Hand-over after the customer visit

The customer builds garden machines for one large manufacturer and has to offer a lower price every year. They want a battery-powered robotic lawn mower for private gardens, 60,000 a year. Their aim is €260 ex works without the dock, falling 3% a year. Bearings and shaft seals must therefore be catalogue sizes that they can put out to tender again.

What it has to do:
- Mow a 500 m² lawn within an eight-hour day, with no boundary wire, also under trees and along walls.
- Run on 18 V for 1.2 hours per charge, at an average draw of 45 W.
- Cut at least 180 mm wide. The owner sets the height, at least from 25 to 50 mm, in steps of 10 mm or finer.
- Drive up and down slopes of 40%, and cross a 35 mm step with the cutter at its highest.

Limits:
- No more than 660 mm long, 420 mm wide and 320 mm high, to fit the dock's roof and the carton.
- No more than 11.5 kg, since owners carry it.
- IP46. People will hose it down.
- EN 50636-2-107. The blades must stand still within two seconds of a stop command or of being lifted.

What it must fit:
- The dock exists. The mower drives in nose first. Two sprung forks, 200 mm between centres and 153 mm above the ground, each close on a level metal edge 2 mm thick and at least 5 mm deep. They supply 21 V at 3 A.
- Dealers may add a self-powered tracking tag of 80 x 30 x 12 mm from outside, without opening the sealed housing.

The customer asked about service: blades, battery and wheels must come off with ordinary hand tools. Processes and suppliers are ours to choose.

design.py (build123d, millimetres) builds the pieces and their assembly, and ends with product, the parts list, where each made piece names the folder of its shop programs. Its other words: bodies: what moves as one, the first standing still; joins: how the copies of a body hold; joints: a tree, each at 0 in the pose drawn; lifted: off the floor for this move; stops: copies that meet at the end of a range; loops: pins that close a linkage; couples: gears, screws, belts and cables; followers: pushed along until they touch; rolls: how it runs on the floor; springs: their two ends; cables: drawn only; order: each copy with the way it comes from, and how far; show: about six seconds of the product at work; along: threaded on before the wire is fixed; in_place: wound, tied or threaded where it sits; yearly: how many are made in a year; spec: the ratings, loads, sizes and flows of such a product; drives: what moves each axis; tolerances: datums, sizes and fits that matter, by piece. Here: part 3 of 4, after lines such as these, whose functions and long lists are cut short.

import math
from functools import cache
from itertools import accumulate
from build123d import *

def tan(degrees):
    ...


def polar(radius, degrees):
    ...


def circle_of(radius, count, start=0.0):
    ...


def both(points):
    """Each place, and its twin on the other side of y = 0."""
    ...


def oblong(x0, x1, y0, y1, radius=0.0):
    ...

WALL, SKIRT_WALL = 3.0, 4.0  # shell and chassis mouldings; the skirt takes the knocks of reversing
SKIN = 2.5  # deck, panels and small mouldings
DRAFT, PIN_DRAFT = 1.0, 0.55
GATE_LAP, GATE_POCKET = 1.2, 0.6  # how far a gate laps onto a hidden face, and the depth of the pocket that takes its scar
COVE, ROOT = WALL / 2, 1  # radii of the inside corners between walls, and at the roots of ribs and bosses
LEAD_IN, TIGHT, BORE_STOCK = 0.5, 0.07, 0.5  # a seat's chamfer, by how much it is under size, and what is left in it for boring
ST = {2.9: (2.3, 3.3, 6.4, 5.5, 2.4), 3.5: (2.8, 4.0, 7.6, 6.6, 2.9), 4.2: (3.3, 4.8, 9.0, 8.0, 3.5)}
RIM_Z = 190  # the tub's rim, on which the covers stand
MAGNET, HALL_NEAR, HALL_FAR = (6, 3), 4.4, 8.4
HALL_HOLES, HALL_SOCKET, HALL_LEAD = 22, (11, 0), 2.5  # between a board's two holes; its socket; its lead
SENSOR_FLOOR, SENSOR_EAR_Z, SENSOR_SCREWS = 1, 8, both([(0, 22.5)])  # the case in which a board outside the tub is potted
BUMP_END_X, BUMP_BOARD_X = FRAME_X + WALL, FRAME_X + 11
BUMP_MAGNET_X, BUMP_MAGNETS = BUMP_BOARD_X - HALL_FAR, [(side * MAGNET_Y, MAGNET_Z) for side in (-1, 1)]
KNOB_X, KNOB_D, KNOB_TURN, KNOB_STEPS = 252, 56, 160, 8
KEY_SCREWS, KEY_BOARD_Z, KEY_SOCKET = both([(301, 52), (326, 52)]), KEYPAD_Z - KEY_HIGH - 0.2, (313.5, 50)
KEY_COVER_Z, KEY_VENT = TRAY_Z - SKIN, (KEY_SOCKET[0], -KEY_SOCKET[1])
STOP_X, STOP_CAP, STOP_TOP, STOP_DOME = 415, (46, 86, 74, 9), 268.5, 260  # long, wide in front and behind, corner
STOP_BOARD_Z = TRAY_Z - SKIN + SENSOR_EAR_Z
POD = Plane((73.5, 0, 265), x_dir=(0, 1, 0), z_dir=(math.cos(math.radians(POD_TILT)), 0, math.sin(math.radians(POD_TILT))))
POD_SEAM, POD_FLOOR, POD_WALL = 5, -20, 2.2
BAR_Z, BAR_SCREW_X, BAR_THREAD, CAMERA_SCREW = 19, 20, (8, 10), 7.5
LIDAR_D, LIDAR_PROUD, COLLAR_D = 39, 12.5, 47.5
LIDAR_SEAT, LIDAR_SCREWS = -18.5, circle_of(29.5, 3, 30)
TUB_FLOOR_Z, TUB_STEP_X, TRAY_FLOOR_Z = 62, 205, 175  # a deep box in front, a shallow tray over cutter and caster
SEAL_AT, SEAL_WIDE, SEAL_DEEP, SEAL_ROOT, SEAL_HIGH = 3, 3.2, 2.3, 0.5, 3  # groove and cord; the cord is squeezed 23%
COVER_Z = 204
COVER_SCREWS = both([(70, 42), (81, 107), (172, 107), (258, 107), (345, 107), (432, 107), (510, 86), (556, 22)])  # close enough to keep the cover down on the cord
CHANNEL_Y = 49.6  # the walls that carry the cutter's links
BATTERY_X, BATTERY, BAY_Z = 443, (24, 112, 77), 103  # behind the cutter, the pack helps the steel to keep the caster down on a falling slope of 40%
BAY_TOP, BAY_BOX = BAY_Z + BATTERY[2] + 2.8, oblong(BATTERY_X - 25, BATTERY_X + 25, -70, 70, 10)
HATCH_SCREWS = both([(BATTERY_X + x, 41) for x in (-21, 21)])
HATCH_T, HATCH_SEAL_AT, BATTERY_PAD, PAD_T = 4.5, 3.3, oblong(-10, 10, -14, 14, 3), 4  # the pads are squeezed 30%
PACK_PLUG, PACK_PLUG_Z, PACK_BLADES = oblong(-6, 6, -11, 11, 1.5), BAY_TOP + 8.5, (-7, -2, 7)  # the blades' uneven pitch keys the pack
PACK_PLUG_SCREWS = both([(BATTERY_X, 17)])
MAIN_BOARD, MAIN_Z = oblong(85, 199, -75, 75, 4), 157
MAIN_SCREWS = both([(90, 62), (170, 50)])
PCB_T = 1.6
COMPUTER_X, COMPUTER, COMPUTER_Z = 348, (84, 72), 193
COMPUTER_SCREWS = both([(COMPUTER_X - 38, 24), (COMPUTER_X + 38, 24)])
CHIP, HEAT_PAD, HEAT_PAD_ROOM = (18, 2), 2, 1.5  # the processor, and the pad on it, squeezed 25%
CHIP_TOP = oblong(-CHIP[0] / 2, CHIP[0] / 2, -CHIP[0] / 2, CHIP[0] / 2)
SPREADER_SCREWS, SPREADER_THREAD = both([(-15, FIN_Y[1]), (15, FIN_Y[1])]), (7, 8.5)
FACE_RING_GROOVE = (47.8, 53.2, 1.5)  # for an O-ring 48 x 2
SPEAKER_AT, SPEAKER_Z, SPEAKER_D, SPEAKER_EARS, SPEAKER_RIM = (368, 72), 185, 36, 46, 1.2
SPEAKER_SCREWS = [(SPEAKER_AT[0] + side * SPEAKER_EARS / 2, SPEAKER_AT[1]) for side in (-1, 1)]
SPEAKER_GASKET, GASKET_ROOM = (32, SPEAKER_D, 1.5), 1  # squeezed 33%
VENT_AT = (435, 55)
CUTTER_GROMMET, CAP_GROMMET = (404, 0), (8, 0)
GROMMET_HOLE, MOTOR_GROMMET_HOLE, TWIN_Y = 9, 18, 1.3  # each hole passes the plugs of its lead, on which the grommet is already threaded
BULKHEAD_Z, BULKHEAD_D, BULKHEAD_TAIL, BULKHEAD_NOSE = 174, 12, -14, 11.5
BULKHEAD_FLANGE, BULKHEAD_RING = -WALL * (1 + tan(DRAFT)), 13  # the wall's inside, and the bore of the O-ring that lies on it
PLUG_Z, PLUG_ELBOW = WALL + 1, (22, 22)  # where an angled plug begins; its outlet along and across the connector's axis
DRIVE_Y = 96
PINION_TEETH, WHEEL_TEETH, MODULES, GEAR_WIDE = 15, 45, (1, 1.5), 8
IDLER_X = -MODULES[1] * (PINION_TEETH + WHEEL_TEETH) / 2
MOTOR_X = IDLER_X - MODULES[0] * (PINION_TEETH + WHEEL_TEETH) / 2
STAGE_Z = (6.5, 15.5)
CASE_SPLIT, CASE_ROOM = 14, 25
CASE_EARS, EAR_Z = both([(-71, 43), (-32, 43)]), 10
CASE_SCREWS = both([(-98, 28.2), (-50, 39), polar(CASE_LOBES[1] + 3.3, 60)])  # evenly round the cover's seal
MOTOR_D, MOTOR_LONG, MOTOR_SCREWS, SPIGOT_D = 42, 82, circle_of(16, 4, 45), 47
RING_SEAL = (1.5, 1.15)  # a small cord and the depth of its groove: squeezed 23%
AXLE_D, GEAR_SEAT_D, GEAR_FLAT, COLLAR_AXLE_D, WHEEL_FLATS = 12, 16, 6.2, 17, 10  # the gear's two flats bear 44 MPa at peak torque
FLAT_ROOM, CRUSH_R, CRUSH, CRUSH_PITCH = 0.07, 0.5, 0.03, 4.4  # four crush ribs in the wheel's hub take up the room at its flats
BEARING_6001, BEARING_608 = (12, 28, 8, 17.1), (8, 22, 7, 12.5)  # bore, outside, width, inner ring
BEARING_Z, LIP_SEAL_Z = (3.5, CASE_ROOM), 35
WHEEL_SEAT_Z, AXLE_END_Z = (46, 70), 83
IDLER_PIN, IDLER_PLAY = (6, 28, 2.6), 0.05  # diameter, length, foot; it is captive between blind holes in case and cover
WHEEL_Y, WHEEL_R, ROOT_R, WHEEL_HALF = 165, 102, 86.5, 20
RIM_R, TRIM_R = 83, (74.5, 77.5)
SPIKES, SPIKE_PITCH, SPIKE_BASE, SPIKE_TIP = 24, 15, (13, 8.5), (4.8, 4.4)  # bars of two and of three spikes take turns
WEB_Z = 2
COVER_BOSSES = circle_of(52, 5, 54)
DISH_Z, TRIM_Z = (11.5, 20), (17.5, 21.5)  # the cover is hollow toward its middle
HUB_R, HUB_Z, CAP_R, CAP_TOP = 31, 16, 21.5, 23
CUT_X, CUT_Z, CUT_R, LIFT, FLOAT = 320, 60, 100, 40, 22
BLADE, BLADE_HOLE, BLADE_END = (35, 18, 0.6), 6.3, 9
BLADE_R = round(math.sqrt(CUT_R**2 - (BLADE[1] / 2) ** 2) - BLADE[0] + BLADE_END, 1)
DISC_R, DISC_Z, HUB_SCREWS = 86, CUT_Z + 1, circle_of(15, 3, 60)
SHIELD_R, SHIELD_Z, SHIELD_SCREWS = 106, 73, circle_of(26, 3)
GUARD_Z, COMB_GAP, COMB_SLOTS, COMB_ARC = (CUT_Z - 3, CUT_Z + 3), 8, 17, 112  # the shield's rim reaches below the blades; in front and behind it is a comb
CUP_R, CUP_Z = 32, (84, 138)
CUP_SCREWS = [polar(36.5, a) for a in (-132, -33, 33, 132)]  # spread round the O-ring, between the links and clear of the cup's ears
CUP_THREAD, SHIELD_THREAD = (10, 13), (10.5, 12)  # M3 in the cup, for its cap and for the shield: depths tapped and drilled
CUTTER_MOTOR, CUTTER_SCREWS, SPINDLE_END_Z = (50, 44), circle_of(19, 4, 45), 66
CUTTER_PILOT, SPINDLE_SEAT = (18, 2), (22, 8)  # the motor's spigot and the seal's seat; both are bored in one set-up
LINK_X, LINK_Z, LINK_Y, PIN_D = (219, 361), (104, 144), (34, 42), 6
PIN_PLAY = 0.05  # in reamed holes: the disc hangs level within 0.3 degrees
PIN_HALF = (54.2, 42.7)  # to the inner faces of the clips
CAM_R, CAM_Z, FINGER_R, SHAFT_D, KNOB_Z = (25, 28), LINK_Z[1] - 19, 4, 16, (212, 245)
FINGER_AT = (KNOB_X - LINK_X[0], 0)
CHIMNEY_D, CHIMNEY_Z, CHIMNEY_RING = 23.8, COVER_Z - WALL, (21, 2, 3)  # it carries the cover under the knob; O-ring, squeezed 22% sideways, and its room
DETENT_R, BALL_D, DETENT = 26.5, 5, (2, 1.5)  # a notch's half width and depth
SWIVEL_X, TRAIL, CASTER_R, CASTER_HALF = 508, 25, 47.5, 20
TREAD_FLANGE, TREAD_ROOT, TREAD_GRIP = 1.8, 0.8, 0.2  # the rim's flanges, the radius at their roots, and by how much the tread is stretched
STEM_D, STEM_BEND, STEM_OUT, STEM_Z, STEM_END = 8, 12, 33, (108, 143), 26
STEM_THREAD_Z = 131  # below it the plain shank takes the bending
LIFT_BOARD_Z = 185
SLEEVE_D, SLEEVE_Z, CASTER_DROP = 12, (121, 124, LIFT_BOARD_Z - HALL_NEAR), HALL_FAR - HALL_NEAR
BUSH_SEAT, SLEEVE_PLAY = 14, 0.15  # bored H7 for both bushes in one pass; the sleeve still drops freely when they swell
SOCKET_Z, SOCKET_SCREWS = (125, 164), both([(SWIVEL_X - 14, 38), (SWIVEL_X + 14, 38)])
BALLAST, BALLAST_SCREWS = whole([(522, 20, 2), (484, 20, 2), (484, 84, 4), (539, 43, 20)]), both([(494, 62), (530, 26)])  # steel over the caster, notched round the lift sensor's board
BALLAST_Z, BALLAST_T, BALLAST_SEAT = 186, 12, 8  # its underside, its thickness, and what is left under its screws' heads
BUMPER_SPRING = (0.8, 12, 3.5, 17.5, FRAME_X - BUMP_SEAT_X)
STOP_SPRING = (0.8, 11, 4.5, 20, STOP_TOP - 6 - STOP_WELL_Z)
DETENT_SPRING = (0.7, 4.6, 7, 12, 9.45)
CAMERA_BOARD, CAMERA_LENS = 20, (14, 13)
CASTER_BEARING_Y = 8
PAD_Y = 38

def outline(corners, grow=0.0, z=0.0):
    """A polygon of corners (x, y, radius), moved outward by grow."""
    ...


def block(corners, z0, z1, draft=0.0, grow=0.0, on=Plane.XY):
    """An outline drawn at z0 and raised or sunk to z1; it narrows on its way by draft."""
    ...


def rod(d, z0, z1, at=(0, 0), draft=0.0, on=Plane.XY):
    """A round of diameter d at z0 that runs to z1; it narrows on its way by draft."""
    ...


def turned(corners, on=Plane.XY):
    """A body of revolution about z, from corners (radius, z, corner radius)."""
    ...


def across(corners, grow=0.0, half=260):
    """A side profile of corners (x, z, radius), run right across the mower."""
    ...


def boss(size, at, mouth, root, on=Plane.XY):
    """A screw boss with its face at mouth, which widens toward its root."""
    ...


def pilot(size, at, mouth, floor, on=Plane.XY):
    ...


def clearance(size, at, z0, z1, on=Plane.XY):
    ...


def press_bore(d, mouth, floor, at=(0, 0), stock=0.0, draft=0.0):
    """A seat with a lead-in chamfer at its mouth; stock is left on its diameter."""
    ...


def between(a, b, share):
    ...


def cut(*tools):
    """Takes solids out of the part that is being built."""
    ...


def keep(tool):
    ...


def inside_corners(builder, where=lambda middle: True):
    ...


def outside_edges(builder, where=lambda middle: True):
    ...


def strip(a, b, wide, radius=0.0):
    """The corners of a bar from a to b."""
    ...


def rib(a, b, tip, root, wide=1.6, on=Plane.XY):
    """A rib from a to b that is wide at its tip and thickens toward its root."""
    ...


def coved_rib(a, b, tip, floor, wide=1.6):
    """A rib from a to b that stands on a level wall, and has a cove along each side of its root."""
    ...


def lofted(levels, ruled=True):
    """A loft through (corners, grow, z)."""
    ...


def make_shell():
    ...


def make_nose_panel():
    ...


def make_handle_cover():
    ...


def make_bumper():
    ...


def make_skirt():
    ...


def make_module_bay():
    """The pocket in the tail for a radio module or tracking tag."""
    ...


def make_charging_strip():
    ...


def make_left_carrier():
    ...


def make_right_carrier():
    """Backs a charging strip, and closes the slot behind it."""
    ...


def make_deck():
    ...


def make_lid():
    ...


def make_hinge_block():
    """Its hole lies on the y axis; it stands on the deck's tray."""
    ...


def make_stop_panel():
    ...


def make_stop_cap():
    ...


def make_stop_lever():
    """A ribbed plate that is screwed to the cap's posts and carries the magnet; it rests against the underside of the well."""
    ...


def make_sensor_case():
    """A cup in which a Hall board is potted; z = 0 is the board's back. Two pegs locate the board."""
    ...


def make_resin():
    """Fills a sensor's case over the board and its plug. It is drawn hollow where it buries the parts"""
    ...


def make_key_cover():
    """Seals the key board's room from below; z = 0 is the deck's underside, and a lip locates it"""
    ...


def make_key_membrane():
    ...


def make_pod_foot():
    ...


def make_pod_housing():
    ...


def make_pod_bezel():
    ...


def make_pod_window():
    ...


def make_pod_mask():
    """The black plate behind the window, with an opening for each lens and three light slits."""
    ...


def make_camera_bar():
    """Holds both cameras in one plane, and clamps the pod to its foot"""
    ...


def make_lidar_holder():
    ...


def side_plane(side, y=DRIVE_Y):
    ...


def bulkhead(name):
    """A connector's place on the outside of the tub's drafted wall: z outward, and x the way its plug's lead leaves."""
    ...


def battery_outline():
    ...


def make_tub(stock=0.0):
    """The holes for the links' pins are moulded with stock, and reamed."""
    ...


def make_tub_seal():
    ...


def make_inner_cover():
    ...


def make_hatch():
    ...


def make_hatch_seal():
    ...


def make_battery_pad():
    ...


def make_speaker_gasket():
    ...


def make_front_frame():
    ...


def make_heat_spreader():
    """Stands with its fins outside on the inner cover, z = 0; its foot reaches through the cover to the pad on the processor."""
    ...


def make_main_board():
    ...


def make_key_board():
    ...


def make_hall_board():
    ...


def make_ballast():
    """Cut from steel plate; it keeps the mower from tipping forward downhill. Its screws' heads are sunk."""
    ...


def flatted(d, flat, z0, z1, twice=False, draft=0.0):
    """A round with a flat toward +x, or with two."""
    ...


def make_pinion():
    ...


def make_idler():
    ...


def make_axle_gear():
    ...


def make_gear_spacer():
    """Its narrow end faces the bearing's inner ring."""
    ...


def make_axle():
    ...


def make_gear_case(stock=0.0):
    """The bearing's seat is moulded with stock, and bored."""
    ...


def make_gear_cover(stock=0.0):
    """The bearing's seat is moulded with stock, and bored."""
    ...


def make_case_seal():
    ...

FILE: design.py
def make_wheel_core():
    lip, hub = WHEEL_HALF - 3, [z + DRIVE_Y - WHEEL_Y for z in WHEEL_SEAT_Z]
    with BuildPart() as core:
        with BuildSketch(Plane.XZ):
            Polygon((0, hub[0]), (9.2, hub[0]), (9.5, WEB_Z - WALL - 2.5), (14, WEB_Z - WALL - 2.5), (17, WEB_Z - WALL), (RIM_R - 3.4, WEB_Z - WALL), (RIM_R - 2.8, -lip), (RIM_R - 0.3, -lip), (RIM_R, 0), (RIM_R - 0.3, lip),
                    (RIM_R - 3, lip), (RIM_R - 3.4, WEB_Z), (16, WEB_Z), (13, hub[1]), (0, hub[1]), align=None)
        revolve(axis=Axis.Z)
        fillet(inside_corners(core), COVE)
        with PolarLocations(0, 10):
            add(coved_rib((8.5, 0), (RIM_R - 2, 0), 1 - lip, WEB_Z - WALL))
        cut(flatted(AXLE_D + 0.1, WHEEL_FLATS / 2 + FLAT_ROOM, -30, 30, twice=True), *[clearance(3.5, at, -5, 5) for at in COVER_BOSSES])
        with BuildSketch(Plane.XY.offset(hub[0] + 2)):  # the ribs start behind the mouth, so that the axle finds its way in
            with GridLocations(WHEEL_FLATS + 2 * (CRUSH_R - CRUSH), CRUSH_PITCH, 2, 2):
                Circle(CRUSH_R)
        extrude(amount=hub[1] - hub[0] - 2)
    return core.part


def spike_bars():
    """(angle, the z of its spikes) for each bar across the tread."""
    return [(360 * k / SPIKES, [SPIKE_PITCH * row for row in ((-1, 0, 1) if k % 2 else (-0.5, 0.5))]) for k in range(SPIKES)]


def spike(z):
    return lofted([(oblong(-wide / 2, wide / 2, z - long / 2, z + long / 2), 0, x) for x, (wide, long) in ((ROOT_R - 1, SPIKE_BASE), (WHEEL_R - 0.04, SPIKE_TIP))]).moved(Plane.YZ.location)


def make_tyre():
    side, lip = WHEEL_HALF, WHEEL_HALF - 3
    with BuildPart() as tyre:
        add(turned([(TRIM_R[1] + 0.3, side), (ROOT_R - 0.2, side), (ROOT_R + 0.2, 0), (ROOT_R - 0.2, -side), (RIM_R - 2.8, -side), (RIM_R - 2.8, -lip), (RIM_R - 0.3, -lip), (RIM_R, 0), (RIM_R - 0.3, lip), (TRIM_R[1] + 0.3, lip)]))
        add([Rot(0, 0, angle) * spike(z) for angle, rows in spike_bars() for z in rows])
    return tyre.part


def dish(depth=0.0):
    """The wheel cover's shallow bowl, or what lies depth under it."""
    middle, rim = (z - depth for z in DISH_Z)
    edges = [Edge.make_three_point_arc((0, 0, middle), (TRIM_R[0] / 2, 0, middle + (rim - middle) / 4), (TRIM_R[0], 0, rim))]
    corners = [(TRIM_R[0], 0, rim), (TRIM_R[0], 0, WEB_Z), (0, 0, WEB_Z), (0, 0, middle)]
    return Solid.revolve(Face(Wire(edges + [Edge.make_line(a, b) for a, b in zip(corners, corners[1:])])), 360, Axis.Z)


def make_wheel_cover():
    pentagon, low, seat = [(*p, 7) for p in circle_of(HUB_R, 5, 90)], TRIM_Z[0] - 2, HUB_Z - 0.8
    rebate = (TRIM_R[1] - GATE_LAP - 0.4, TRIM_Z[0] - GATE_POCKET)  # takes the scar of the trim ring's gate, however the ring is turned
    flange = [(TRIM_R[0] - 3, low), (TRIM_R[1], low), (TRIM_R[1], rebate[1]), rebate, (rebate[0], TRIM_Z[0]), (TRIM_R[0] - 3, TRIM_Z[0])]
    with BuildPart() as spokes:
        with PolarLocations(0, 5, 90):
            add(block([(20, -6), (52, -6, 30), (76, -14), (76, 14), (52, 6, 30), (20, 6)], 5, 25) - [block(oblong(0, 80, y - 0.9, y + 0.9), 5, 25) for y in (-3.4, 0, 3.4)])
        cut(dish(1))
    with BuildPart() as cover:
        add(dish() & rod(2 * TRIM_R[0] - 0.1, 0, 30))
        cut(spokes.part)
        add([turned(flange), block(pentagon, DISH_Z[0] - 1, HUB_Z, 10, 0.6)])
        cut(dish(WALL) - [boss(3.5, at, WEB_Z, 20) for at in COVER_BOSSES] - Pos(0, 0, low) * tube(2 * TRIM_R[0] - 12, 2 * TRIM_R[1], 5))
        cut(block(pentagon, seat, 25, grow=-2), rod(2 * CAP_R - 4, 5, 25), block(pentagon, seat - SKIN, 5, -3, -2.2), *[pilot(3.5, at, WEB_Z, 13) for at in COVER_BOSSES])
    return cover.part


def make_trim_ring():
    return revolved((TRIM_R[0], TRIM_Z[0]), (TRIM_R[1], TRIM_Z[0]), (TRIM_R[1] - 0.1, TRIM_Z[1], 1), (TRIM_R[0] + 0.1, TRIM_Z[1], 1))


def make_hub_cap():
    """Its bead snaps behind the wheel cover's centre hole."""
    seat, hole, dome = HUB_Z - 0.8, CAP_R - 2, CAP_R - 4.5
    catch = seat - SKIN - 0.05
    with BuildPart() as cap:
        with BuildSketch(Plane.XZ):
            with BuildLine():
                ThreePointArc((3, CAP_TOP), (dome / 2, CAP_TOP - 0.4), (dome, CAP_TOP - 2.4))
                Polyline((dome, CAP_TOP - 2.4), (CAP_R, seat + 0.8), (CAP_R, seat), (hole - 0.1, seat), (hole - 0.1, catch), (hole + 0.4, catch - 0.2), (hole - 0.3, catch - 2.5), (hole - 1.3, catch - 2.5), (hole - 1.5, seat + 1.5), (dome - 1, CAP_TOP - 4.1))
                ThreePointArc((dome - 1, CAP_TOP - 4.1), (dome / 2, CAP_TOP - 2.4), (3, CAP_TOP - 2))
                Polyline((3, CAP_TOP - 2), (0, CAP_TOP - 2), (0, CAP_TOP), (3, CAP_TOP))
            make_face()
        revolve(axis=Axis.Z)
    return cap.part


def motor_cup_casting():
    low, top = CUP_Z
    ear_x, seat, mouth = LINK_X[1] - CUT_X, SPINDLE_SEAT[0], low - SPINDLE_SEAT[1]
    with BuildPart() as cup:
        add(rod(2 * CUP_R, top, low, draft=DRAFT))
        for side in (-1, 1):
            inner, outer = side * (LINK_Y[0] - 4.6), side * (LINK_Y[0] - 0.3)
            add(block([(17, side * 24), (21, side * 21), (21, inner, 1), (ear_x + 7, inner), (ear_x + 7, outer), (17, outer, 3)], top, LINK_Z[0] - 8, DRAFT))
            add(block(oblong(ear_x - 9, ear_x + 7, inner, outer), top, LINK_Z[1] + 6.5, 2))
        add([rod(7, top, top - 13, at, 1.5) for at in CUP_SCREWS] + [block(strip(at, (at[0] * 0.8, at[1] * 0.8), 3), top, top - 13, 1.5) for at in CUP_SCREWS])
        add([rod(seat + 6, mouth, low + 1, draft=-2), *[rod(6.4, SHIELD_Z, low + 1, at, -1.5) for at in SHIELD_SCREWS]])
        cut(turned([(0, low + WALL), (CUP_R - SKIN - (top - low - WALL) * tan(1.5), low + WALL, 1.5), (CUP_R - SKIN, top), (0, top)]))
        cut(rod(seat - BORE_STOCK, mouth, low, draft=3.5), rod(seat + 2 * LEAD_IN, mouth, mouth + 1, draft=45), rod(CUTTER_PILOT[0] - BORE_STOCK, low + WALL, low, draft=5.5), rod(CUTTER_PILOT[0] + 2 * LEAD_IN, low + WALL, low + WALL - 1, draft=45))
    return cup.part


def make_motor_cup():
    """Origin on the cutter's axis, at the lawn. The motor's 12 W of loss pass through its floor into the wind of the disc."""
    low, top = CUP_Z
    with BuildPart() as cup:
        add(motor_cup_casting())
        cut(rod(SPINDLE_SEAT[0], low - SPINDLE_SEAT[1], low), rod(CUTTER_PILOT[0], low, low + WALL), *[rod(4.5, low, low + WALL, at) for at in CUTTER_SCREWS])
        cut(*[rod(d, top, top - deep, at) for at in CUP_SCREWS for d, deep in zip((3, 2.5), CUP_THREAD)])
        cut(*[rod(d, SHIELD_Z, SHIELD_Z + deep, at) for at in SHIELD_SCREWS for d, deep in zip((3, 2.5), SHIELD_THREAD)])
        cut(*[rod(PIN_D, -40, 40, (LINK_X[1] - CUT_X, z), on=Plane.XZ) for z in LINK_Z])
    return cup.part


def make_cup_cap():
    low, top = CUP_Z[1], CUP_Z[1] + WALL
    with BuildPart() as cap:
        add([rod(2 * CUP_R, low, top), rod(2 * CUP_R - 2 * SKIN - 0.6, low, low - 3, draft=3), *[block(strip((x * 1.12, y * 1.12), (x * 0.8, y * 0.8), 9, 4), low, top) for x, y in CUP_SCREWS]])
        cut(Pos(0, 0, low) * tube(2 * CUP_R - 2 * SKIN - 0.6, 2 * CUP_R - 1.6, RING_SEAL[1]))  # O-ring 59 x 1.5
        cut(rod(2 * CUP_R - 2 * SKIN - 4.6, low, low - 3), rod(MOTOR_GROMMET_HOLE, low, top, CAP_GROMMET), *[rod(3.4, low, top, at) for at in CUP_SCREWS])
    return cap.part


def make_lower_link(stock=0.0):
    """Origin on its front pin. Two ribbed arms pass the cam and the cup; their eyes are moulded with stock, and reamed."""
    long, (inner, outer), half, bays = LINK_X[1] - LINK_X[0], LINK_Y, 6, 4
    bay = (long - 9) / bays
    with BuildPart() as link:
        for way in (-1, 1):
            add([block(oblong(0, long, side * inner + 0.3 * side, side * outer - 0.3 * side), 0, way * half, DRAFT) for side in (-1, 1)])
            add(block(oblong(-8.4, -5.4, -outer, outer), 0, way * (half - 1), DRAFT))
        for side in (-1, 1):
            add([rod(12.6, side * inner, side * (CHANNEL_Y - 0.6), on=Plane.XZ), rod(12.6, side * inner, side * outer, (long, 0), on=Plane.XZ)])
        for way in (-1, 1):
            cut(*[block(oblong(5.5 + k * bay, 3.5 + (k + 1) * bay, side * (inner + 2.3), side * (outer - 2.3), 1), way * (half + 1), way * 1.2, DRAFT) for side in (-1, 1) for k in range(bays)])
        cut(*[rod(PIN_D - stock, -60, 60, (x, 0), on=Plane.XZ) for x in (0, long)])
    return link.part


def finger_core(side):
    return rod(FINGER_R, side * LINK_Y[1], side * (CAM_R[0] + 0.5), FINGER_AT, PIN_DRAFT, Plane.XZ)


def make_upper_link(stock=0.0):
    """Its two fingers rest on the cam, and can lift off it."""
    with BuildPart() as link:
        add(make_lower_link(stock))
        add([rod(2 * FINGER_R, side * (CAM_R[0] - 1.5), side * LINK_Y[1], FINGER_AT, on=Plane.XZ) for side in (-1, 1)])
        cut(*[finger_core(side) for side in (-1, 1)])
    return link.part


def pin_profile(half):
    """(diameter, z) along half a link pin, from its middle; the groove takes a DIN 6799 clip of size 5."""
    d = PIN_D - PIN_PLAY
    return [(d, half), (5, half), (5, half + 0.75), (d, half + 0.75), (d, half + 2), (d - 1, half + 2.5)]


def grooved_pin(half):
    side = pin_profile(half)
    with BuildPart() as pin:
        with BuildSketch(Plane.XZ):
            Polygon((0, -side[-1][1]), *[(d / 2, -z) for d, z in side[::-1]], *[(d / 2, z) for d, z in side], (0, side[-1][1]), align=None)
        revolve(axis=Axis.Z)
    return pin.part


def make_front_pin():
    return grooved_pin(PIN_HALF[0])


def make_rear_pin():
    return grooved_pin(PIN_HALF[1])


def make_shield():
    top, under, (foot, waist) = SHIELD_Z, SHIELD_Z - SKIN, GUARD_Z
    with BuildPart() as shield:
        add(turned([(15.5, under), (SHIELD_R - 4, under, 2), (SHIELD_R - SKIN, waist), (SHIELD_R - SKIN + 0.1, foot), (SHIELD_R - 0.1, foot), (SHIELD_R, waist), (SHIELD_R - 2, top, 4), (15.5, top)]))
        with PolarLocations(0, 12, 15):
            add(rib((36, 0), (SHIELD_R - 8, 0), top + 3, top - 1))
        for middle in (0, 180):  # the grass passes between the comb's teeth, and a finger doesn't
            with PolarLocations(0, COMB_SLOTS, middle - COMB_ARC / 2, COMB_ARC, endpoint=True):
                add(block(oblong(SHIELD_R - 4, SHIELD_R + 2, -COMB_GAP / 2, COMB_GAP / 2), waist, foot - 1, -2), mode=Mode.SUBTRACT)
        cut(*[rod(3.4, under, top, at) for at in SHIELD_SCREWS])
    return shield.part


def disc_hub_casting():
    seat = DISC_Z + SKIN
    with BuildPart() as hub:
        add([rod(40, seat, seat + 5.5, draft=2), rod(15, CUP_Z[0] - 9, seat + 4, draft=-2), rod(14, seat - 2, seat, draft=-3)])
        cut(flatted(8.02, 3.51, SPINDLE_END_Z, CUP_Z[0], draft=-PIN_DRAFT))
    return hub.part


def make_disc_hub():
    with BuildPart() as hub:
        add(disc_hub_casting())
        cut(rod(4.5, DISC_Z, SPINDLE_END_Z), *[rod(4, DISC_Z, CUP_Z[0], at) for at in HUB_SCREWS])
    return hub.part


def make_disc():
    low, top = DISC_Z, DISC_Z + SKIN
    blades = circle_of(BLADE_R, 3)
    with BuildPart() as disc:
        add(turned([(7.15, low), (DISC_R, low), (DISC_R - 0.2, top + 4), (DISC_R - 2.4, top + 4), (DISC_R - 2.6, top), (7.15, top)]))
        add([rod(9.5, top + 4, top - 1, at, -DRAFT) for at in blades])
        with PolarLocations(0, 6, 30):
            add(rib((32, 0), (DISC_R - 1.5, 0), top + 3.5, top - 1))
        cut(*[rod(5, low, top + 4, at) for at in blades], *[rod(4.5, low, top, at) for at in HUB_SCREWS])
    return disc.part


def blade_outline():
    long, wide, _ = BLADE
    return oblong(-BLADE_END, long - BLADE_END, -wide / 2, wide / 2, 0.5)


def make_blade():
    """Origin on its pivot; both long edges are ground."""
    long, wide, thick = BLADE
    with BuildPart() as blade:
        extrude(Face(outline(blade_outline())), thick, (0, 0, 1))
        cut(*[block([(side * wide / 2, 0), (side * wide / 2, thick), (side * (wide / 2 - thick / tan(20)), thick)], -20, 40, on=Plane.YZ) for side in (-1, 1)])
        Hole(BLADE_HOLE / 2)
    return blade.part


def make_height_cam():
    """Two helical ramps under the upper link's fingers; origin on the knob's axis, at the lawn."""
    rise = LIFT * FINGER_AT[0] / (LINK_X[1] - LINK_X[0]) / KNOB_TURN
    top = LINK_Z[1] - FINGER_R * math.hypot(1, math.degrees(rise) / CAM_R[0]) - 0.01
    start, turn, floor = 90 - KNOB_TURN - 12, KNOB_TURN + 17, CAM_Z + SKIN
    steps = [start + turn * k / 16 for k in range(17)]
    ramp_top = lambda angle: top + rise * (angle - 90)
    lean = lambda angle: (ramp_top(angle) - CAM_Z) * tan(0.7)
    ramps = Solid.make_loft([Wire.make_polygon([(*polar(r, a), z) for r, z in ((CAM_R[0] - lean(a), floor - 1), (CAM_R[1] + lean(a), floor - 1), (CAM_R[1], ramp_top(a)), (CAM_R[0], ramp_top(a)))]) for a in steps])
    with BuildPart() as cam:
        add(turned([(0, CAM_Z), (CAM_R[1] + 1, CAM_Z), (CAM_R[1] + 1, floor), (11, floor, SKIN / 2), (10, TRAY_FLOOR_Z - 0.5), (SHAFT_D / 2, TRAY_FLOOR_Z - 0.5), (SHAFT_D / 2 - 0.35, KNOB_Z[0]), (0, KNOB_Z[0])]))
        with PolarLocations(0, 2):
            add(ramps - [Rot(0, 0, angle) * block([(way * 0.3, floor - 1), (way * 2, floor - 1), (way * 2, top + 2), (0, top + 2)], 20, 32, on=Plane.YZ) for angle, way in ((start + 1, -1), (start + turn - 1, 1))])
        fillet([edge for edge in inside_corners(cam, lambda p: p.Z < floor + 0.1 and math.hypot(p.X, p.Y) < CAM_R[0]) if edge.length > CAM_R[0]], SKIN / 2)
        add(flatted(10.05, 3.82, KNOB_Z[0], KNOB_Z[0] + 8, draft=PIN_DRAFT))
        cut(turned([(0, CAM_Z), (8.4, CAM_Z), (7.4, TRAY_FLOOR_Z - 4, SKIN / 2), (5.4, TRAY_FLOOR_Z - 3), (5, KNOB_Z[0] - 3), (0, KNOB_Z[0] - 3)]), pilot(3.5, (0, 0), KNOB_Z[0] - 4, KNOB_Z[0] + 9))
    return cam.part


def make_height_knob():
    low, top = KNOB_Z
    seat, radius, hub = low + 8, KNOB_D / 2, rod(19, low, top - 1, draft=-0.6)  # the hub bears on the cover's collar
    with BuildPart() as pockets:
        add(rod(KNOB_D - 2 * WALL, low, top - SKIN, draft=DRAFT))
        cut(hub, rib((-7, 0), (-radius, 0), low, top - 1, 4.2), *[rib(polar(7, a), polar(radius, a), low, top - 1, 2) for a in (-90, 0, 90)])
        fillet(outside_edges(pockets, lambda p: p.Z > low + 1), SKIN / 2)
    with BuildPart() as knob:
        add(rod(KNOB_D, low, top, draft=DRAFT))
        fillet(knob.edges().group_by(Axis.Z)[-1], 2)
        cut(pockets.part)
        cut(turned([(9.3, low), (radius - WALL + 0.3, low), (radius - WALL, low + 1), (9.55, low + 1)]))  # the ribs end above hub and rim
        add(block(oblong(-21, -12, -2, 2), low - 5, low + 2, -PIN_DRAFT))  # the fin meets the end stops
        cut(flatted(10.1, 3.85, low, seat, draft=PIN_DRAFT), clearance(3.5, (0, 0), seat, seat + WALL), rod(13, seat + WALL, top, draft=-DRAFT))
        fillet(inside_corners(knob, lambda p: abs(p.Z - seat - WALL) < 0.1), COVE)
        with PolarLocations(0, 360 * KNOB_STEPS // KNOB_TURN):  # detents
            add(block([(-DETENT[0], low), (DETENT[0], low), (0, low + DETENT[1])], radius - 4, radius + 1, on=Plane.YZ), mode=Mode.SUBTRACT)
        with PolarLocations(radius + 1.6, 24, 7.5):  # grip flutes
            add(rod(5, low + 17, top, draft=-DRAFT), mode=Mode.SUBTRACT)
        with Locations((*polar(16, -KNOB_TURN / 2), top)):  # pointer
            Box(12, 1.5, 1, rotation=(0, 0, -KNOB_TURN / 2), mode=Mode.SUBTRACT)
    return knob.part


def stem_corners():
    """The stem's centre line, from its top to the end of the axle; origin on the swivel's axis, at the lawn."""
    return [(0, 0, STEM_Z[1]), (0, 0, STEM_Z[0]), (0, -STEM_OUT, STEM_Z[0]), (TRAIL, -STEM_OUT, CASTER_R), (TRAIL, STEM_END, CASTER_R)]


def make_caster_stem():
    with BuildPart() as stem:
        with BuildLine() as path:
            FilletPolyline(*stem_corners(), radius=STEM_BEND)
        with BuildSketch(Plane.XY.offset(STEM_Z[1])):
            Circle(STEM_D / 2)
        sweep(path=path.line)
    return stem.part


def sleeve_profile():
    """(diameter, z) up the caster's sleeve; the groove takes a DIN 6799 clip of size 9."""
    low, collar, top = SLEEVE_Z
    d, groove = SLEEVE_D - SLEEVE_PLAY, SOCKET_Z[1] + 1 + CASTER_DROP
    return [(18, low), (18, collar), (d, collar), (d, groove), (9, groove), (9, groove + 1.15), (d, groove + 1.15), (d, top - 0.6), (d - 1.2, top)]


def make_caster_sleeve():
    low, _, top = SLEEVE_Z
    bore = [(0, STEM_Z[1] + 7.3), (3.4, STEM_Z[1] + 6.06), (3.4, STEM_Z[1] + 2), (STEM_D / 2, STEM_Z[1] + 2), (STEM_D / 2, STEM_THREAD_Z), (STEM_D / 2 + 0.025, STEM_THREAD_Z), (STEM_D / 2 + 0.025, low)]
    with BuildPart() as sleeve:
        with BuildSketch(Plane.XZ):
            Polygon(*bore, *[(d / 2, z) for d, z in sleeve_profile()], (MAGNET[0] / 2 + 0.05, top), (MAGNET[0] / 2 + 0.05, top - MAGNET[1]), (0, top - MAGNET[1]), align=None)
        revolve(axis=Axis.Z)
    return sleeve.part


def make_caster_socket(stock=0.0):
    """The seat of the two bushes is cored from both ends with stock, and bored."""
    low, top = SOCKET_Z
    with BuildPart() as socket:
        add([block(oblong(-20, 20, -44, 44, 6), top, top - WALL), rod(19.6, low, top - 1, draft=-0.8)])
        fillet(inside_corners(socket), COVE)
        add([rib((0, 0), between((0, 0), (x - SWIVEL_X, y), 0.86), top - 20, top - 1, 2.2) for x, y in SOCKET_SCREWS])
        fillet(inside_corners(socket), ROOT)
        for mouth in SOCKET_Z:
            cut(press_bore(BUSH_SEAT, mouth, (low + top) / 2, stock=stock, draft=PIN_DRAFT * bool(stock)))
        cut(*[clearance(3.5, (x - SWIVEL_X, y), top - WALL, top) for x, y in SOCKET_SCREWS])
    return socket.part


def make_caster_half(stock=0.0):
    """Half the caster wheel; two are pushed into the tread, centred by their tabs and welded together at z = 0; their flanges keep the tread on. The bearing's seat is moulded with stock, and bored."""
    _, outside, wide, ring_d = BEARING_608
    side, rim, seat = CASTER_HALF, CASTER_R - 4, (outside - TIGHT) / 2
    bore = [(seat + 0.3, side), (seat + 0.2, CASTER_BEARING_Y + wide + 0.8), (seat - stock / 2, CASTER_BEARING_Y + wide + 0.2), (seat - stock / 2, CASTER_BEARING_Y), (ring_d / 2 + 2.7, CASTER_BEARING_Y)]
    with BuildPart() as half:
        with BuildSketch(Plane.XZ):
            add(Face(outline([(ring_d / 2 + 2.5, 0), (seat + 0.5, 0), (seat + 2.5, 6), (seat + 2.8, side - 5, COVE), (17.5, side - SKIN - 0.5, COVE), (rim - 4, side - SKIN - 0.5, COVE), (rim - 2.8, side - 5, COVE), (rim - SKIN, 0), (rim - 0.2, 0), (rim, side - 3, TREAD_ROOT), (rim + TREAD_FLANGE, side - 3), (rim + TREAD_FLANGE - 0.1, side, 2), (17.4, side), (17.2, side - 0.6), (16.6, side - 0.6), (16.4, side), *bore])))
        revolve(axis=Axis.Z)
        with PolarLocations(0, 3, 30):
            add(rib((rim - 5.5, 0), (rim - 1, 0), 0, side - 2) + block(oblong(rim - 5.5, rim - SKIN - 0.1, -0.8, 0.8), 0, -2, 8))
    return half.part


def make_caster_tread():
    """A ring of its own, stretched over the wheel's rim."""
    rim, side = CASTER_R - 4 - TREAD_GRIP, CASTER_HALF - 3
    with BuildPart() as tread:
        add(turned([(rim - 0.2, 0), (rim, side, TREAD_ROOT), (CASTER_R - 0.9, side, 1.2), (CASTER_R, 0, 150), (CASTER_R - 0.9, -side, 1.2), (rim, -side, TREAD_ROOT)]))
        for way in (-1, 1):
            with PolarLocations(0, 30, 6 * (way > 0)):  # sipes
                add(block(oblong(CASTER_R - 1.4, CASTER_R + 1, -0.7, 0.7), way * 2, way * (side + 1), -0.6), mode=Mode.SUBTRACT)
    return tread.part


def coil(wire, outside, coils, free, fitted):
    with BuildPart() as spring:
        Cylinder(outside / 2, fitted, align=(Align.CENTER, Align.CENTER, Align.MIN))
        Hole(outside / 2 - wire)
    return spring.part


def make_bumper_spring():
    return coil(*BUMPER_SPRING)


def make_stop_spring():
    return coil(*STOP_SPRING)


def make_detent_spring():
    return coil(*DETENT_SPRING)


def revolved(*corners):
    with BuildPart() as part:
        add(turned(corners))
    return part.part


def tube(bore, outside, high):
    return revolved((bore / 2, 0), (outside / 2, 0), (outside / 2, high), (bore / 2, high))


def pan_screw(d, long, head, high, tip, point):
    with BuildPart() as screw:
        add(turned([(0, -long), (point / 2, -long), (d / 2, tip - long), (d / 2, 0), (head / 2, 0), (head / 2, high * 0.5), (head * 0.33, high), (0, high)]))
        cut(*[block(strip(polar(head * 0.27, a), polar(head * 0.27, a + 180), d / 5), high * 0.4, high) for a in (0, 90)])
    return screw.part


def tapping_screw(d, long):
    return pan_screw(d, long, *ST[d][3:], 0.8 * d, 0.2 * d)


def button_screw(long):
    """ISO 7380, M4."""
    with BuildPart() as screw:
        add(turned([(0, -long), (1.55, -long), (2, 0.45 - long), (2, 0), (3.8, 0), (3.8, 0.35), (3, 1.4), (1.6, 2.2), (0, 2.2)]))
        cut(block(circle_of(1.44, 6), 0.9, 2.2))
    return screw.part


def make_blade_screw():
    """M4, with a shoulder of 6 x 1 on which the blade swings; origin on the shoulder's seat."""
    with BuildPart() as screw:
        add(turned([(0, -6), (1.6, -6), (2, -5.6), (2, 0), (3, 0), (3, 1), (5, 1), (5, 2), (3.5, 3.2), (0, 3.2)]))
        cut(*[block(strip(polar(2.2, a), polar(2.2, a + 180), 0.9), 1.8, 3.2) for a in (0, 90)])
    return screw.part


def make_lock_nut():
    """ISO 7040, M8."""
    with BuildPart() as nut:
        add(turned([(4, 0), (6.5, 0), (7.5, 0.8), (7.5, 6), (6.1, 6.8), (5.2, 9.2), (4, 9.2)]))
        keep(block(circle_of(6.5 / math.cos(math.radians(30)), 6), 0, 10))
    return nut.part


def e_clip(groove, outside, thick):
    with BuildPart() as clip:
        add(tube(groove, outside, thick))
        cut(block([(0, -0.42 * groove), (outside, -0.55 * groove), (outside, 0.55 * groove), (0, 0.42 * groove)], 0, thick))
    return clip.part


def inner_ring(bore, outside, wide, ring_d):
    return tube(bore, ring_d, wide)


def outer_ring(bore, outside, wide, ring_d):
    r = outside / 2
    return revolved((ring_d / 2 + 0.3, 0), (r - 0.3, 0), (r, 0.3), (r, wide - 0.3), (r - 0.3, wide), (ring_d / 2 + 0.3, wide))


def shaft_seal(d, outside, wide):
    """Type A; its lip touches the shaft toward z = wide."""
    r, room = d / 2, (outside - d) / 2
    case = [(0.93, 0), (1, 0.1), (1, 0.9), (0.93, 1), (0.76, 1), (0.72, 0.95), (0.72, 0.28)]
    lip = [(0.3, 0.28), (0.25, 0.42), (0.36, 0.6), (0.36, 0.88), (0.23, 0.95), (0, 0.72), (0.205, 0.28), (0.22, 0)]
    return revolved(*[(r + a * room, b * wide) for a, b in case], *[(r + a * wide, b * wide) for a, b in lip])

def o_ring(bore, cord):
    with BuildPart() as part:
        Torus((bore + cord) / 2, cord / 2)
    return part.part


def dowel(d, long):
    return revolved((0, 0), (0.4 * d, 0), (d / 2, d / 10), (d / 2, long - d / 10), (0.4 * d, long), (0, long))


def make_flanged_bush():
    return revolved((6, -8), (6.55, -8), (7, -7.2), (7, 0), (10, 0), (10, 1), (6.3, 1), (6, 0.7))


def make_grommet(cable_d, places=((0, 0),), hole=GROMMET_HOLE):
    """Its groove takes a wall of 3, from z = 0 down; it is drawn as it sits, stretched over its cables."""
    neck = hole / 2
    with BuildPart() as grommet:
        add(turned([(0, -4.5), (neck, -4.5), (neck + 0.8, -WALL), (neck, -WALL), (neck, 0), (neck + 2, 0), (neck + 2, 1), (neck, 1.5), (0, 1.5)]))
        cut(*[rod(cable_d, -5, 2, at) for at in places])
    return grommet.part


def hexagon(across_flats, z0, z1):
    return block(circle_of(across_flats / 2 / math.cos(math.radians(30)), 6, 30), z0, z1)


def make_bulkhead():
    """An M12 panel connector that is fitted from inside, with a groove for its O-ring in the flange; z = 0 is the wall's outside."""
    r, flange = BULKHEAD_D / 2, BULKHEAD_FLANGE
    with BuildPart() as connector:
        add([turned([(0, BULKHEAD_TAIL), (r - 1, BULKHEAD_TAIL), (r, BULKHEAD_TAIL + 1), (r, BULKHEAD_NOSE - 0.5), (r - 0.5, BULKHEAD_NOSE), (0, BULKHEAD_NOSE)]), hexagon(19, flange - 3, flange)])
        cut(rod(8.4, BULKHEAD_NOSE, BULKHEAD_NOSE - 7), Pos(0, 0, flange - RING_SEAL[1]) * tube(BULKHEAD_RING - 0.1, BULKHEAD_RING + 4, RING_SEAL[1]))
    return connector.part


def make_bulkhead_nut():
    with BuildPart() as nut:
        add(hexagon(15, 0, 3))
        Hole(BULKHEAD_D / 2)
    return nut.part


def make_angled_plug():
    """Moulded onto its leads, which leave toward +x. Its coupling ring is drawn as one with it"""
    elbow, reach = PLUG_ELBOW
    with BuildPart() as plug:
        add([turned([(0, PLUG_Z), (7.5, PLUG_Z), (7.5, PLUG_Z + 10), (6.5, PLUG_Z + 11), (6.5, elbow + 6, 2), (0, elbow + 6)]), rod(10, 0, reach, (0, elbow), on=Plane.YZ)])
        cut(Pos(0, 0, PLUG_Z) * tube(8.2, BULKHEAD_D, BULKHEAD_NOSE - PLUG_Z), rod(9, PLUG_Z, PLUG_Z + 1))
    return plug.part


def make_vent():
    return revolved((0, -4.5), (2.6, -4.5), (3.2, -WALL), (2.5, -WALL), (2.5, 0), (5, 0), (5, 2), (4, 3), (0, 3))


def make_speaker():
    """Its rim and its two ears lie on z = 0; the sound goes to -z."""
    r = SPEAKER_D / 2
    with BuildPart() as speaker:
        add(revolved((0, 1.2), (6, 2.4), (r - 2.4, 0.7), (r - 2.4, 0), (r, 0), (r, SPEAKER_RIM), (r - 2.7, SPEAKER_RIM), (r - 3.2, 3.5), (8, 3.5), (8, 5.5), (0, 5.5)))
        add([block(oblong(*sorted((side * (r - 1.5), side * (SPEAKER_EARS / 2 + 4))), -4, 4, 2), 0, SPEAKER_RIM) for side in (-1, 1)])
        cut(*[clearance(2.9, (side * SPEAKER_EARS / 2, 0), 0, SPEAKER_RIM) for side in (-1, 1)])
    return speaker.part


def make_gear_motor():
    """Planetary head, motor and Hall cap; origin on its face."""
    r = MOTOR_D / 2
    with BuildPart() as motor:
        add(turned([(0, -MOTOR_LONG), (r - 1, -MOTOR_LONG), (r, 1 - MOTOR_LONG), (r, -40.5), (r - 0.5, -40), (r, -39.5), (r, 0), (11, 0), (11, 2), (3.05, 2), (3.05, -12), (0, -12)]))
        cut(*[rod(4, 0, -8, at) for at in MOTOR_SCREWS])
    return motor.part


def make_gear_motor_shaft():
    with BuildPart() as shaft:
        add([rod(6, -11.9, STAGE_Z[0]), flatted(6, 2.5, STAGE_Z[0], STAGE_Z[0] + GEAR_WIDE + 0.5)])
    return shaft.part


def make_cutter_motor():
    (d, long), seat, spigot = CUTTER_MOTOR, CUTTER_PILOT[0] / 2 - 0.02, CUTTER_PILOT[1]
    with BuildPart() as motor:
        add(turned([(4.05, -spigot), (seat - 0.3, -spigot), (seat, 0.3 - spigot), (seat, 0), (d / 2, 0), (d / 2, long - 2), (d / 2 - 2, long), (0, long), (0, 30), (4.05, 30)]))
        cut(*[rod(4, 0, 8, at) for at in CUTTER_SCREWS])
    return motor.part


def make_cutter_shaft():
    """Origin on the cutter's axis, at the lawn. Its end and its flat run out in slopes, over which the seal's lip slides."""
    flat, top = CUP_Z[0] - 9, CUP_Z[0] + WALL + 29.9
    with BuildPart() as shaft:
        add(turned([(0, SPINDLE_END_Z), (3.4, SPINDLE_END_Z), (4, SPINDLE_END_Z + 1), (4, top), (0, top)]))
        cut(across([(3.5, SPINDLE_END_Z), (3.5, flat), (4.5, flat + 2), (4.5, SPINDLE_END_Z)], half=5))
        cut(rod(4, SPINDLE_END_Z, SPINDLE_END_Z + 10))
    return shaft.part


def make_lidar():
    r, top, flange = LIDAR_D / 2, LIDAR_PROUD, LIDAR_SEAT - SKIN
    with BuildPart() as lidar:
        add(turned([(0, flange - 3), (15, flange - 3), (15, flange), (r, flange), (r, top - 1.2), (r - 1.2, top), (r - 4, top), (r - 4.3, top - 0.5), (r - 4.6, top), (0, top)]))
        add([block(strip((x * 0.6, y * 0.6), (x * 1.14, y * 1.14), 8, 3.5), flange, LIDAR_SEAT) for x, y in LIDAR_SCREWS])
        cut(*[clearance(2.9, at, flange, LIDAR_SEAT) for at in LIDAR_SCREWS], turned([(0, -10), (2.05, -10), (2.05, -2), (r - 2, -2), (r - 2, top - 2), (0, top - 2)]))
    return lidar.part


def make_lidar_head():
    with BuildPart() as head:
        add([rod(4, -9.9, -1), rod(LIDAR_D - 7, -1.9, LIDAR_PROUD - 2.1)])
        cut(block([(-12, 7), (12, 7), (16, 18), (-16, 18)], 1, LIDAR_PROUD - 4))
    return head.part


def make_camera():
    """Origin on the back of its board; it looks along -z."""
    half, (d, long) = CAMERA_BOARD / 2, CAMERA_LENS
    with BuildPart() as camera:
        add([block(oblong(-half, half, -half, half, 2), 0, -PCB_T), turned([(0, -1), (d / 2, -1), (d / 2, -6), (6, -6), (6, -10), (d / 2, -10), (d / 2, -PCB_T - long), (4.5, -PCB_T - long), (0, -2.2 - long)])])
        cut(*[rod(2.2, 0, -PCB_T, (way * CAMERA_SCREW, way * CAMERA_SCREW)) for way in (-1, 1)])
    return camera.part


def make_computer():
    long, wide = COMPUTER
    with BuildPart() as module:
        add([block(oblong(-long / 2, long / 2, -wide / 2, wide / 2, 3), 0, -PCB_T), block(oblong(-32, 32, wide / 2 - 7, wide / 2), 0, 5), block(oblong(-8, 8, -wide / 2, 7 - wide / 2), 0, 5)])
        add([block(CHIP_TOP, 0, CHIP[1]), block(oblong(14, 28, -16, 16), 0, 1.2), block(oblong(-32, -16, -10, 10), 0, 2)])
        cut(*[rod(3.2, 0, -PCB_T, (x - COMPUTER_X, y)) for x, y in COMPUTER_SCREWS])
    return module.part


def make_battery():
    """Its contacts lie in three slots on top. The pull tab that is folded against its side is left off"""
    with BuildPart() as battery:
        add(block(battery_outline(), 0, BATTERY[2]))
        chamfer(battery.edges().group_by(Axis.Z)[-1], 1)
        cut(*[block(oblong(BATTERY_X - 4, BATTERY_X + 4, y - 0.4, y + 0.4), BATTERY[2] - 7, BATTERY[2]) for y in PACK_BLADES])
    return battery.part


def make_pack_plug():
    """Origin under its ears. Its blades reach down through the bay's roof, so the pack plugs in as it is pushed home."""
    nose = BAY_TOP - 2 - PACK_PLUG_Z
    with BuildPart() as plug:
        add([block(PACK_PLUG, nose, 5), block(oblong(-4, 4, -21, 21, 3), 0, 2), *[block(oblong(-3, 3, y - 0.4, y + 0.4), nose - 7, nose) for y in PACK_BLADES]])
        cut(*[clearance(2.9, (0, y), 0, 2) for _, y in PACK_PLUG_SCREWS])
    return plug.part


def down(places, z, on=Plane.XY):
    """Places for screws that are driven down from a level."""
    return [on.location * Pos(at[0], at[1], z) for at in places]


def up(places, z, on=Plane.XY):
    return [place * Rot(180, 0, 0) for place in down(places, z, on)]


SIDES = [side_plane(side) for side in (-1, 1)]
WHEELS = [side_plane(-1, WHEEL_Y).location, side_plane(1, WHEEL_Y).location * Rot(0, 0, 180)]
CUTTER = Plane((CUT_X, 0, 0))
CASTER = Plane((SWIVEL_X + TRAIL, 0, CASTER_R), x_dir=(1, 0, 0), z_dir=(0, 1, 0))
BLADES = [Pos(CUT_X, 0, 0) * Rot(0, 0, angle) * Pos(BLADE_R, 0, CUT_Z) for angle in (0, 120, 240)]
SENSORS = [Pos(STOP_X, 0, STOP_BOARD_Z) * Rot(180, 0, 0), *[Plane((BUMP_BOARD_X, y, z), x_dir=(0, -y, 0), z_dir=(1, 0, 0)).location for y, z in BUMP_MAGNETS]]  # potted: the stop's, and the bumper's two
LIFT_BOARD = Pos(SWIVEL_X, 0, LIFT_BOARD_Z) * Rot(0, 0, 180)
TWELVE_WAY, EIGHT_WAY = ([bulkhead(name).location for name in names] for names in (("nose", "deck"), ("cameras", "bumper")))  # one of each on a side, so no plug reaches a wrong socket that it fits
POD_BELLY = Plane(POD.origin, x_dir=POD.x_dir, z_dir=-POD.y_dir)
TRAY_TOP, RUN_Z = TRAY_FLOOR_Z + WALL, 189.5  # cables run between the ribs of tub and cover
MODULE_PLUG_Z = COMPUTER_Z + PCB_T + 2.5

if __name__ == "__main__":
    screw_29_9, screw_35_9, screw_35_13, screw_35_16, screw_42_16 = (tapping_screw(*size) for size in ((2.9, 9.5), (3.5, 9.5), (3.5, 13), (3.5, 16), (4.2, 16)))
    screw_m2, screw_m4_8, screw_m4_10 = pan_screw(2, 4, 4, 1.6, 0.25, 1.5), button_screw(8), button_screw(10)
    screw_m3_8, screw_m3_12 = (pan_screw(3, long, 5.6, 2.4, 0.35, 2.3) for long in (8, 12))
    blade_screw, insert, lock_nut, pin_clip, sleeve_clip = make_blade_screw(), revolved((2, -6), (2.5, -6), (2.5, 0), (2, 0)), make_lock_nut(), e_clip(5, 11, 0.7), e_clip(9, 18.5, 1.1)
    bumper_washer, wheel_washer, caster_collar, caster_spacer = tube(4.3, 12, 1), tube(8.4, 24, 2), tube(8, 12, 6), tube(8.1, 12, 2 * CASTER_BEARING_Y)
    axle_inner, axle_outer, caster_inner, caster_outer = inner_ring(*BEARING_6001), outer_ring(*BEARING_6001), inner_ring(*BEARING_608), outer_ring(*BEARING_608)
    axle_seal, spindle_seal, case_ring, chimney_ring, cup_ring = shaft_seal(12, 22, 7), shaft_seal(8, 22, 7), o_ring(48, 2), o_ring(*CHIMNEY_RING[:2]), o_ring(59, RING_SEAL[0])
    idler_pin, rain_pin, magnet, ball = dowel(*IDLER_PIN[:2]), dowel(2, 10), rod(MAGNET[0], 0, MAGNET[1]), Sphere(BALL_D / 2)
    grommet, twin_grommet, motor_grommet = make_grommet(3), make_grommet(1.5, both([(0, TWIN_Y)])), make_grommet(5, hole=MOTOR_GROMMET_HOLE)
    connector, connector_ring, connector_nut, angled_plug = make_bulkhead(), o_ring(BULKHEAD_RING, RING_SEAL[0]), make_bulkhead_nut(), make_angled_plug()
    heat_pad, resin = block(CHIP_TOP, 0, HEAT_PAD), make_resin()
    bush, vent, speaker, battery, pack_plug, computer, camera = make_flanged_bush(), make_vent(), make_speaker(), make_battery(), make_pack_plug(), make_computer(), make_camera()
    case_seal, speaker_gasket = make_case_seal(), make_speaker_gasket()
    gear_motor, gear_motor_shaft, cutter_motor, cutter_shaft, lidar, lidar_head = make_gear_motor(), make_gear_motor_shaft(), make_cutter_motor(), make_cutter_shaft(), make_lidar(), make_lidar_head()
    shell, nose_panel, handle_cover, bumper, skirt, module_bay = make_shell(), make_nose_panel(), make_handle_cover(), make_bumper(), make_skirt(), make_module_bay()
    charging_strip, left_carrier, right_carrier = make_charging_strip(), make_left_carrier(), make_right_carrier()
    deck, lid, hinge_block, stop_panel, stop_cap, membrane = make_deck(), make_lid(), make_hinge_block(), make_stop_panel(), make_stop_cap(), make_key_membrane()
    stop_lever, sensor_case, key_cover = make_stop_lever(), make_sensor_case(), make_key_cover()
    pod_foot, pod_housing, pod_bezel, pod_window, pod_mask, camera_bar, lidar_holder = make_pod_foot(), make_pod_housing(), make_pod_bezel(), make_pod_window(), make_pod_mask(), make_camera_bar(), make_lidar_holder()
    tub, tub_seal, inner_cover, hatch, hatch_seal, battery_pad, front_frame = make_tub(), make_tub_seal(), make_inner_cover(), make_hatch(), make_hatch_seal(), make_battery_pad(), make_front_frame()
    heat_spreader, main_board, key_board, hall_board, ballast = make_heat_spreader(), make_main_board(), make_key_board(), make_hall_board(), make_ballast()
    pinion, idler, axle_gear, gear_spacer, axle, gear_case, gear_cover = make_pinion(), make_idler(), make_axle_gear(), make_gear_spacer(), make_axle(), make_gear_case(), make_gear_cover()
    wheel_core, tyre, wheel_cover, trim_ring, hub_cap = make_wheel_core(), make_tyre(), make_wheel_cover(), make_trim_ring(), make_hub_cap()
    motor_cup, cup_cap, lower_link, upper_link, front_pin, rear_pin, shield = make_motor_cup(), make_cup_cap(), make_lower_link(), make_upper_link(), make_front_pin(), make_rear_pin(), make_shield()
    disc_hub, disc, blade, cam, knob = make_disc_hub(), make_disc(), make_blade(), make_height_cam(), make_height_knob()
    caster_stem, caster_sleeve, caster_socket, caster_half, caster_tread = make_caster_stem(), make_caster_sleeve(), make_caster_socket(), make_caster_half(), make_caster_tread()
    bumper_spring, stop_spring, detent_spring = make_bumper_spring(), make_stop_spring(), make_detent_spring()

    assembly = Compound(children=[
        Location() * tub,  # Tub-1
        Pos(0, 0, RIM_Z - (SEAL_DEEP + SEAL_HIGH) / 2) * tub_seal,  # Tub seal-1
        Location() * inner_cover,  # Inner cover-1
        *[place * screw_35_13 for place in down(COVER_SCREWS, RIM_Z + WALL)],  # Cover screw
        *[place * connector for place in TWELVE_WAY],  # Twelve-way connector
        *[place * connector for place in EIGHT_WAY],  # Eight-way connector
        *[place * Pos(0, 0, BULKHEAD_FLANGE - RING_SEAL[1] / 2) * connector_ring for place in TWELVE_WAY + EIGHT_WAY],  # Connector O-ring
        *[place * connector_nut for place in TWELVE_WAY + EIGHT_WAY],  # Connector nut
        *[place * angled_plug for place in TWELVE_WAY],  # Twelve-way plug
        *[place * angled_plug for place in EIGHT_WAY],  # Eight-way plug
        Pos(*KEY_SOCKET, KEY_COVER_Z - WALL) * Rot(180, 0, 0) * grommet,  # Grommet-1
        POD_BELLY.location * Pos(0, BAR_Z, -POD_FLOOR) * Rot(0, 0, 90) * twin_grommet,  # Twin grommet-1
        *[place * motor_grommet for place in up([CUTTER_GROMMET], TRAY_FLOOR_Z) + down([CAP_GROMMET], CUP_Z[1] + WALL, CUTTER)],  # Motor grommet
        *[place * vent for place in down([VENT_AT], COVER_Z) + up([KEY_VENT], KEY_COVER_Z - WALL)],  # Vent
        Pos(0, 0, MAIN_Z) * main_board,  # Main board-1
        *[place * screw_35_9 for place in down(MAIN_SCREWS, MAIN_Z + PCB_T)],  # Main board screw
        Pos(COMPUTER_X, 0, COMPUTER_Z + PCB_T) * computer,  # Computing module-1
        *[place * screw_29_9 for place in down(COMPUTER_SCREWS, COMPUTER_Z + PCB_T)],  # Module screw
        Pos(COMPUTER_X, 0, COMPUTER_Z + PCB_T + CHIP[1]) * heat_pad,  # Thermal pad-1
        Pos(COMPUTER_X, 0, COVER_Z) * heat_spreader,  # Heat spreader-1
        Pos(COMPUTER_X, 0, COVER_Z - FACE_RING_GROOVE[2] / 2) * case_ring,  # Spreader O-ring-1
        *[Pos(COMPUTER_X, 0, 0) * place * screw_m3_8 for place in up(SPREADER_SCREWS, COVER_Z - WALL)],  # Spreader screw
        Pos(*SPEAKER_AT, SPEAKER_Z - (GASKET_ROOM + SPEAKER_GASKET[2]) / 2) * speaker_gasket,  # Speaker gasket-1
        Pos(*SPEAKER_AT, SPEAKER_Z) * speaker,  # Speaker-1
        *[place * screw_29_9 for place in down(SPEAKER_SCREWS, SPEAKER_Z + SPEAKER_RIM)],  # Speaker screw
        *[place * hall_board for place in [*SENSORS, LIFT_BOARD]],  # Hall board
        *[LIFT_BOARD * place * screw_29_9 for place in down(both([(0, HALL_HOLES / 2)]), PCB_T)],  # Hall board screw
        Pos(0, 0, BALLAST_Z) * ballast,  # Ballast-1
        *[place * screw_35_16 for place in down(BALLAST_SCREWS, BALLAST_Z + BALLAST_SEAT)],  # Ballast screw
        *[place * sensor_case for place in SENSORS],  # Sensor case
        *[place * resin for place in SENSORS],  # Potting resin
        *[sensor * place * screw_29_9 for sensor in SENSORS for place in down(SENSOR_SCREWS, SENSOR_EAR_Z + SKIN)],  # Sensor screw
        Pos(BATTERY_X, 0, PACK_PLUG_Z) * pack_plug,  # Battery plug-1
        *[place * screw_29_9 for place in down(PACK_PLUG_SCREWS, PACK_PLUG_Z + 2)],  # Battery plug screw
        Pos(0, 0, BAY_Z) * battery,  # Battery-1
        *[place * battery_pad for place in down(both([(BATTERY_X, PAD_Y)]), BAY_Z + BATTERY[2])],  # Battery pad
        Location() * hatch,  # Hatch-1
        Pos(0, 0, BAY_Z - (SEAL_DEEP + SEAL_HIGH) / 2) * hatch_seal,  # Hatch seal-1
        *[place * screw_42_16 for place in up(HATCH_SCREWS, BAY_Z - HATCH_T)],  # Hatch screw

        *[side.location * gear_case for side in SIDES],  # Gear case
        *[side.location * gear_cover for side in SIDES],  # Gear cover
        *[side.location * Pos(0, 0, CASE_SPLIT + (RING_SEAL[1] - RING_SEAL[0]) / 2) * case_seal for side in SIDES],  # Case seal
        *[side.location * Pos(MOTOR_X, 0, FACE_RING_GROOVE[2] / 2) * case_ring for side in SIDES],  # Case O-ring
        *[side.location * Pos(MOTOR_X, 0, 0) * gear_motor for side in SIDES],  # Drive motor
        *[side.location * Pos(MOTOR_X, 0, 0) * gear_motor_shaft for side in SIDES],  # Drive motor shaft
        *[Pos(MOTOR_X, 0, 0) * place * screw_m4_8 for side in SIDES for place in down(MOTOR_SCREWS, WALL, side)],  # Drive motor screw
        *[side.location * Pos(MOTOR_X, 0, STAGE_Z[0]) * pinion for side in SIDES],  # Pinion
        *[side.location * Pos(IDLER_X, 0, STAGE_Z[0]) * idler for side in SIDES],  # Idler
        *[side.location * Pos(IDLER_X, 0, IDLER_PIN[2]) * idler_pin for side in SIDES],  # Idler pin
        *[side.location * Pos(0, 0, STAGE_Z[1]) * axle_gear for side in SIDES],  # Axle gear
        *[side.location * gear_spacer for side in SIDES],  # Gear spacer
        *[side.location * axle for side in SIDES],  # Axle
        *[side.location * Pos(0, 0, z) * axle_inner for side in SIDES for z in BEARING_Z],  # Axle bearing inner
        *[side.location * Pos(0, 0, z) * axle_outer for side in SIDES for z in BEARING_Z],  # Axle bearing outer
        *[side.location * Pos(0, 0, LIP_SEAL_Z + 7) * Rot(180, 0, 0) * axle_seal for side in SIDES],  # Axle seal
        *[place * screw_35_13 for side in SIDES for place in down(CASE_SCREWS, CASE_SPLIT + WALL, side)],  # Gear cover screw
        *[place * screw_42_16 for side in SIDES for place in down(CASE_EARS, CASE_SPLIT, side)],  # Gear case screw

        *[wheel * wheel_core for wheel in WHEELS],  # Wheel core
        *[wheel * Rot(0, 0, 360 / SPIKES) * tyre for wheel in WHEELS],  # Tyre
        *[wheel * wheel_cover for wheel in WHEELS],  # Wheel cover
        *[wheel * trim_ring for wheel in WHEELS],  # Trim ring
        *[wheel * hub_cap for wheel in WHEELS],  # Hub cap
        *[wheel * place * screw_35_13 for wheel in WHEELS for place in up(COVER_BOSSES, WEB_Z - WALL)],  # Wheel cover screw
        *[side.location * Pos(0, 0, WHEEL_SEAT_Z[1]) * wheel_washer for side in SIDES],  # Wheel washer
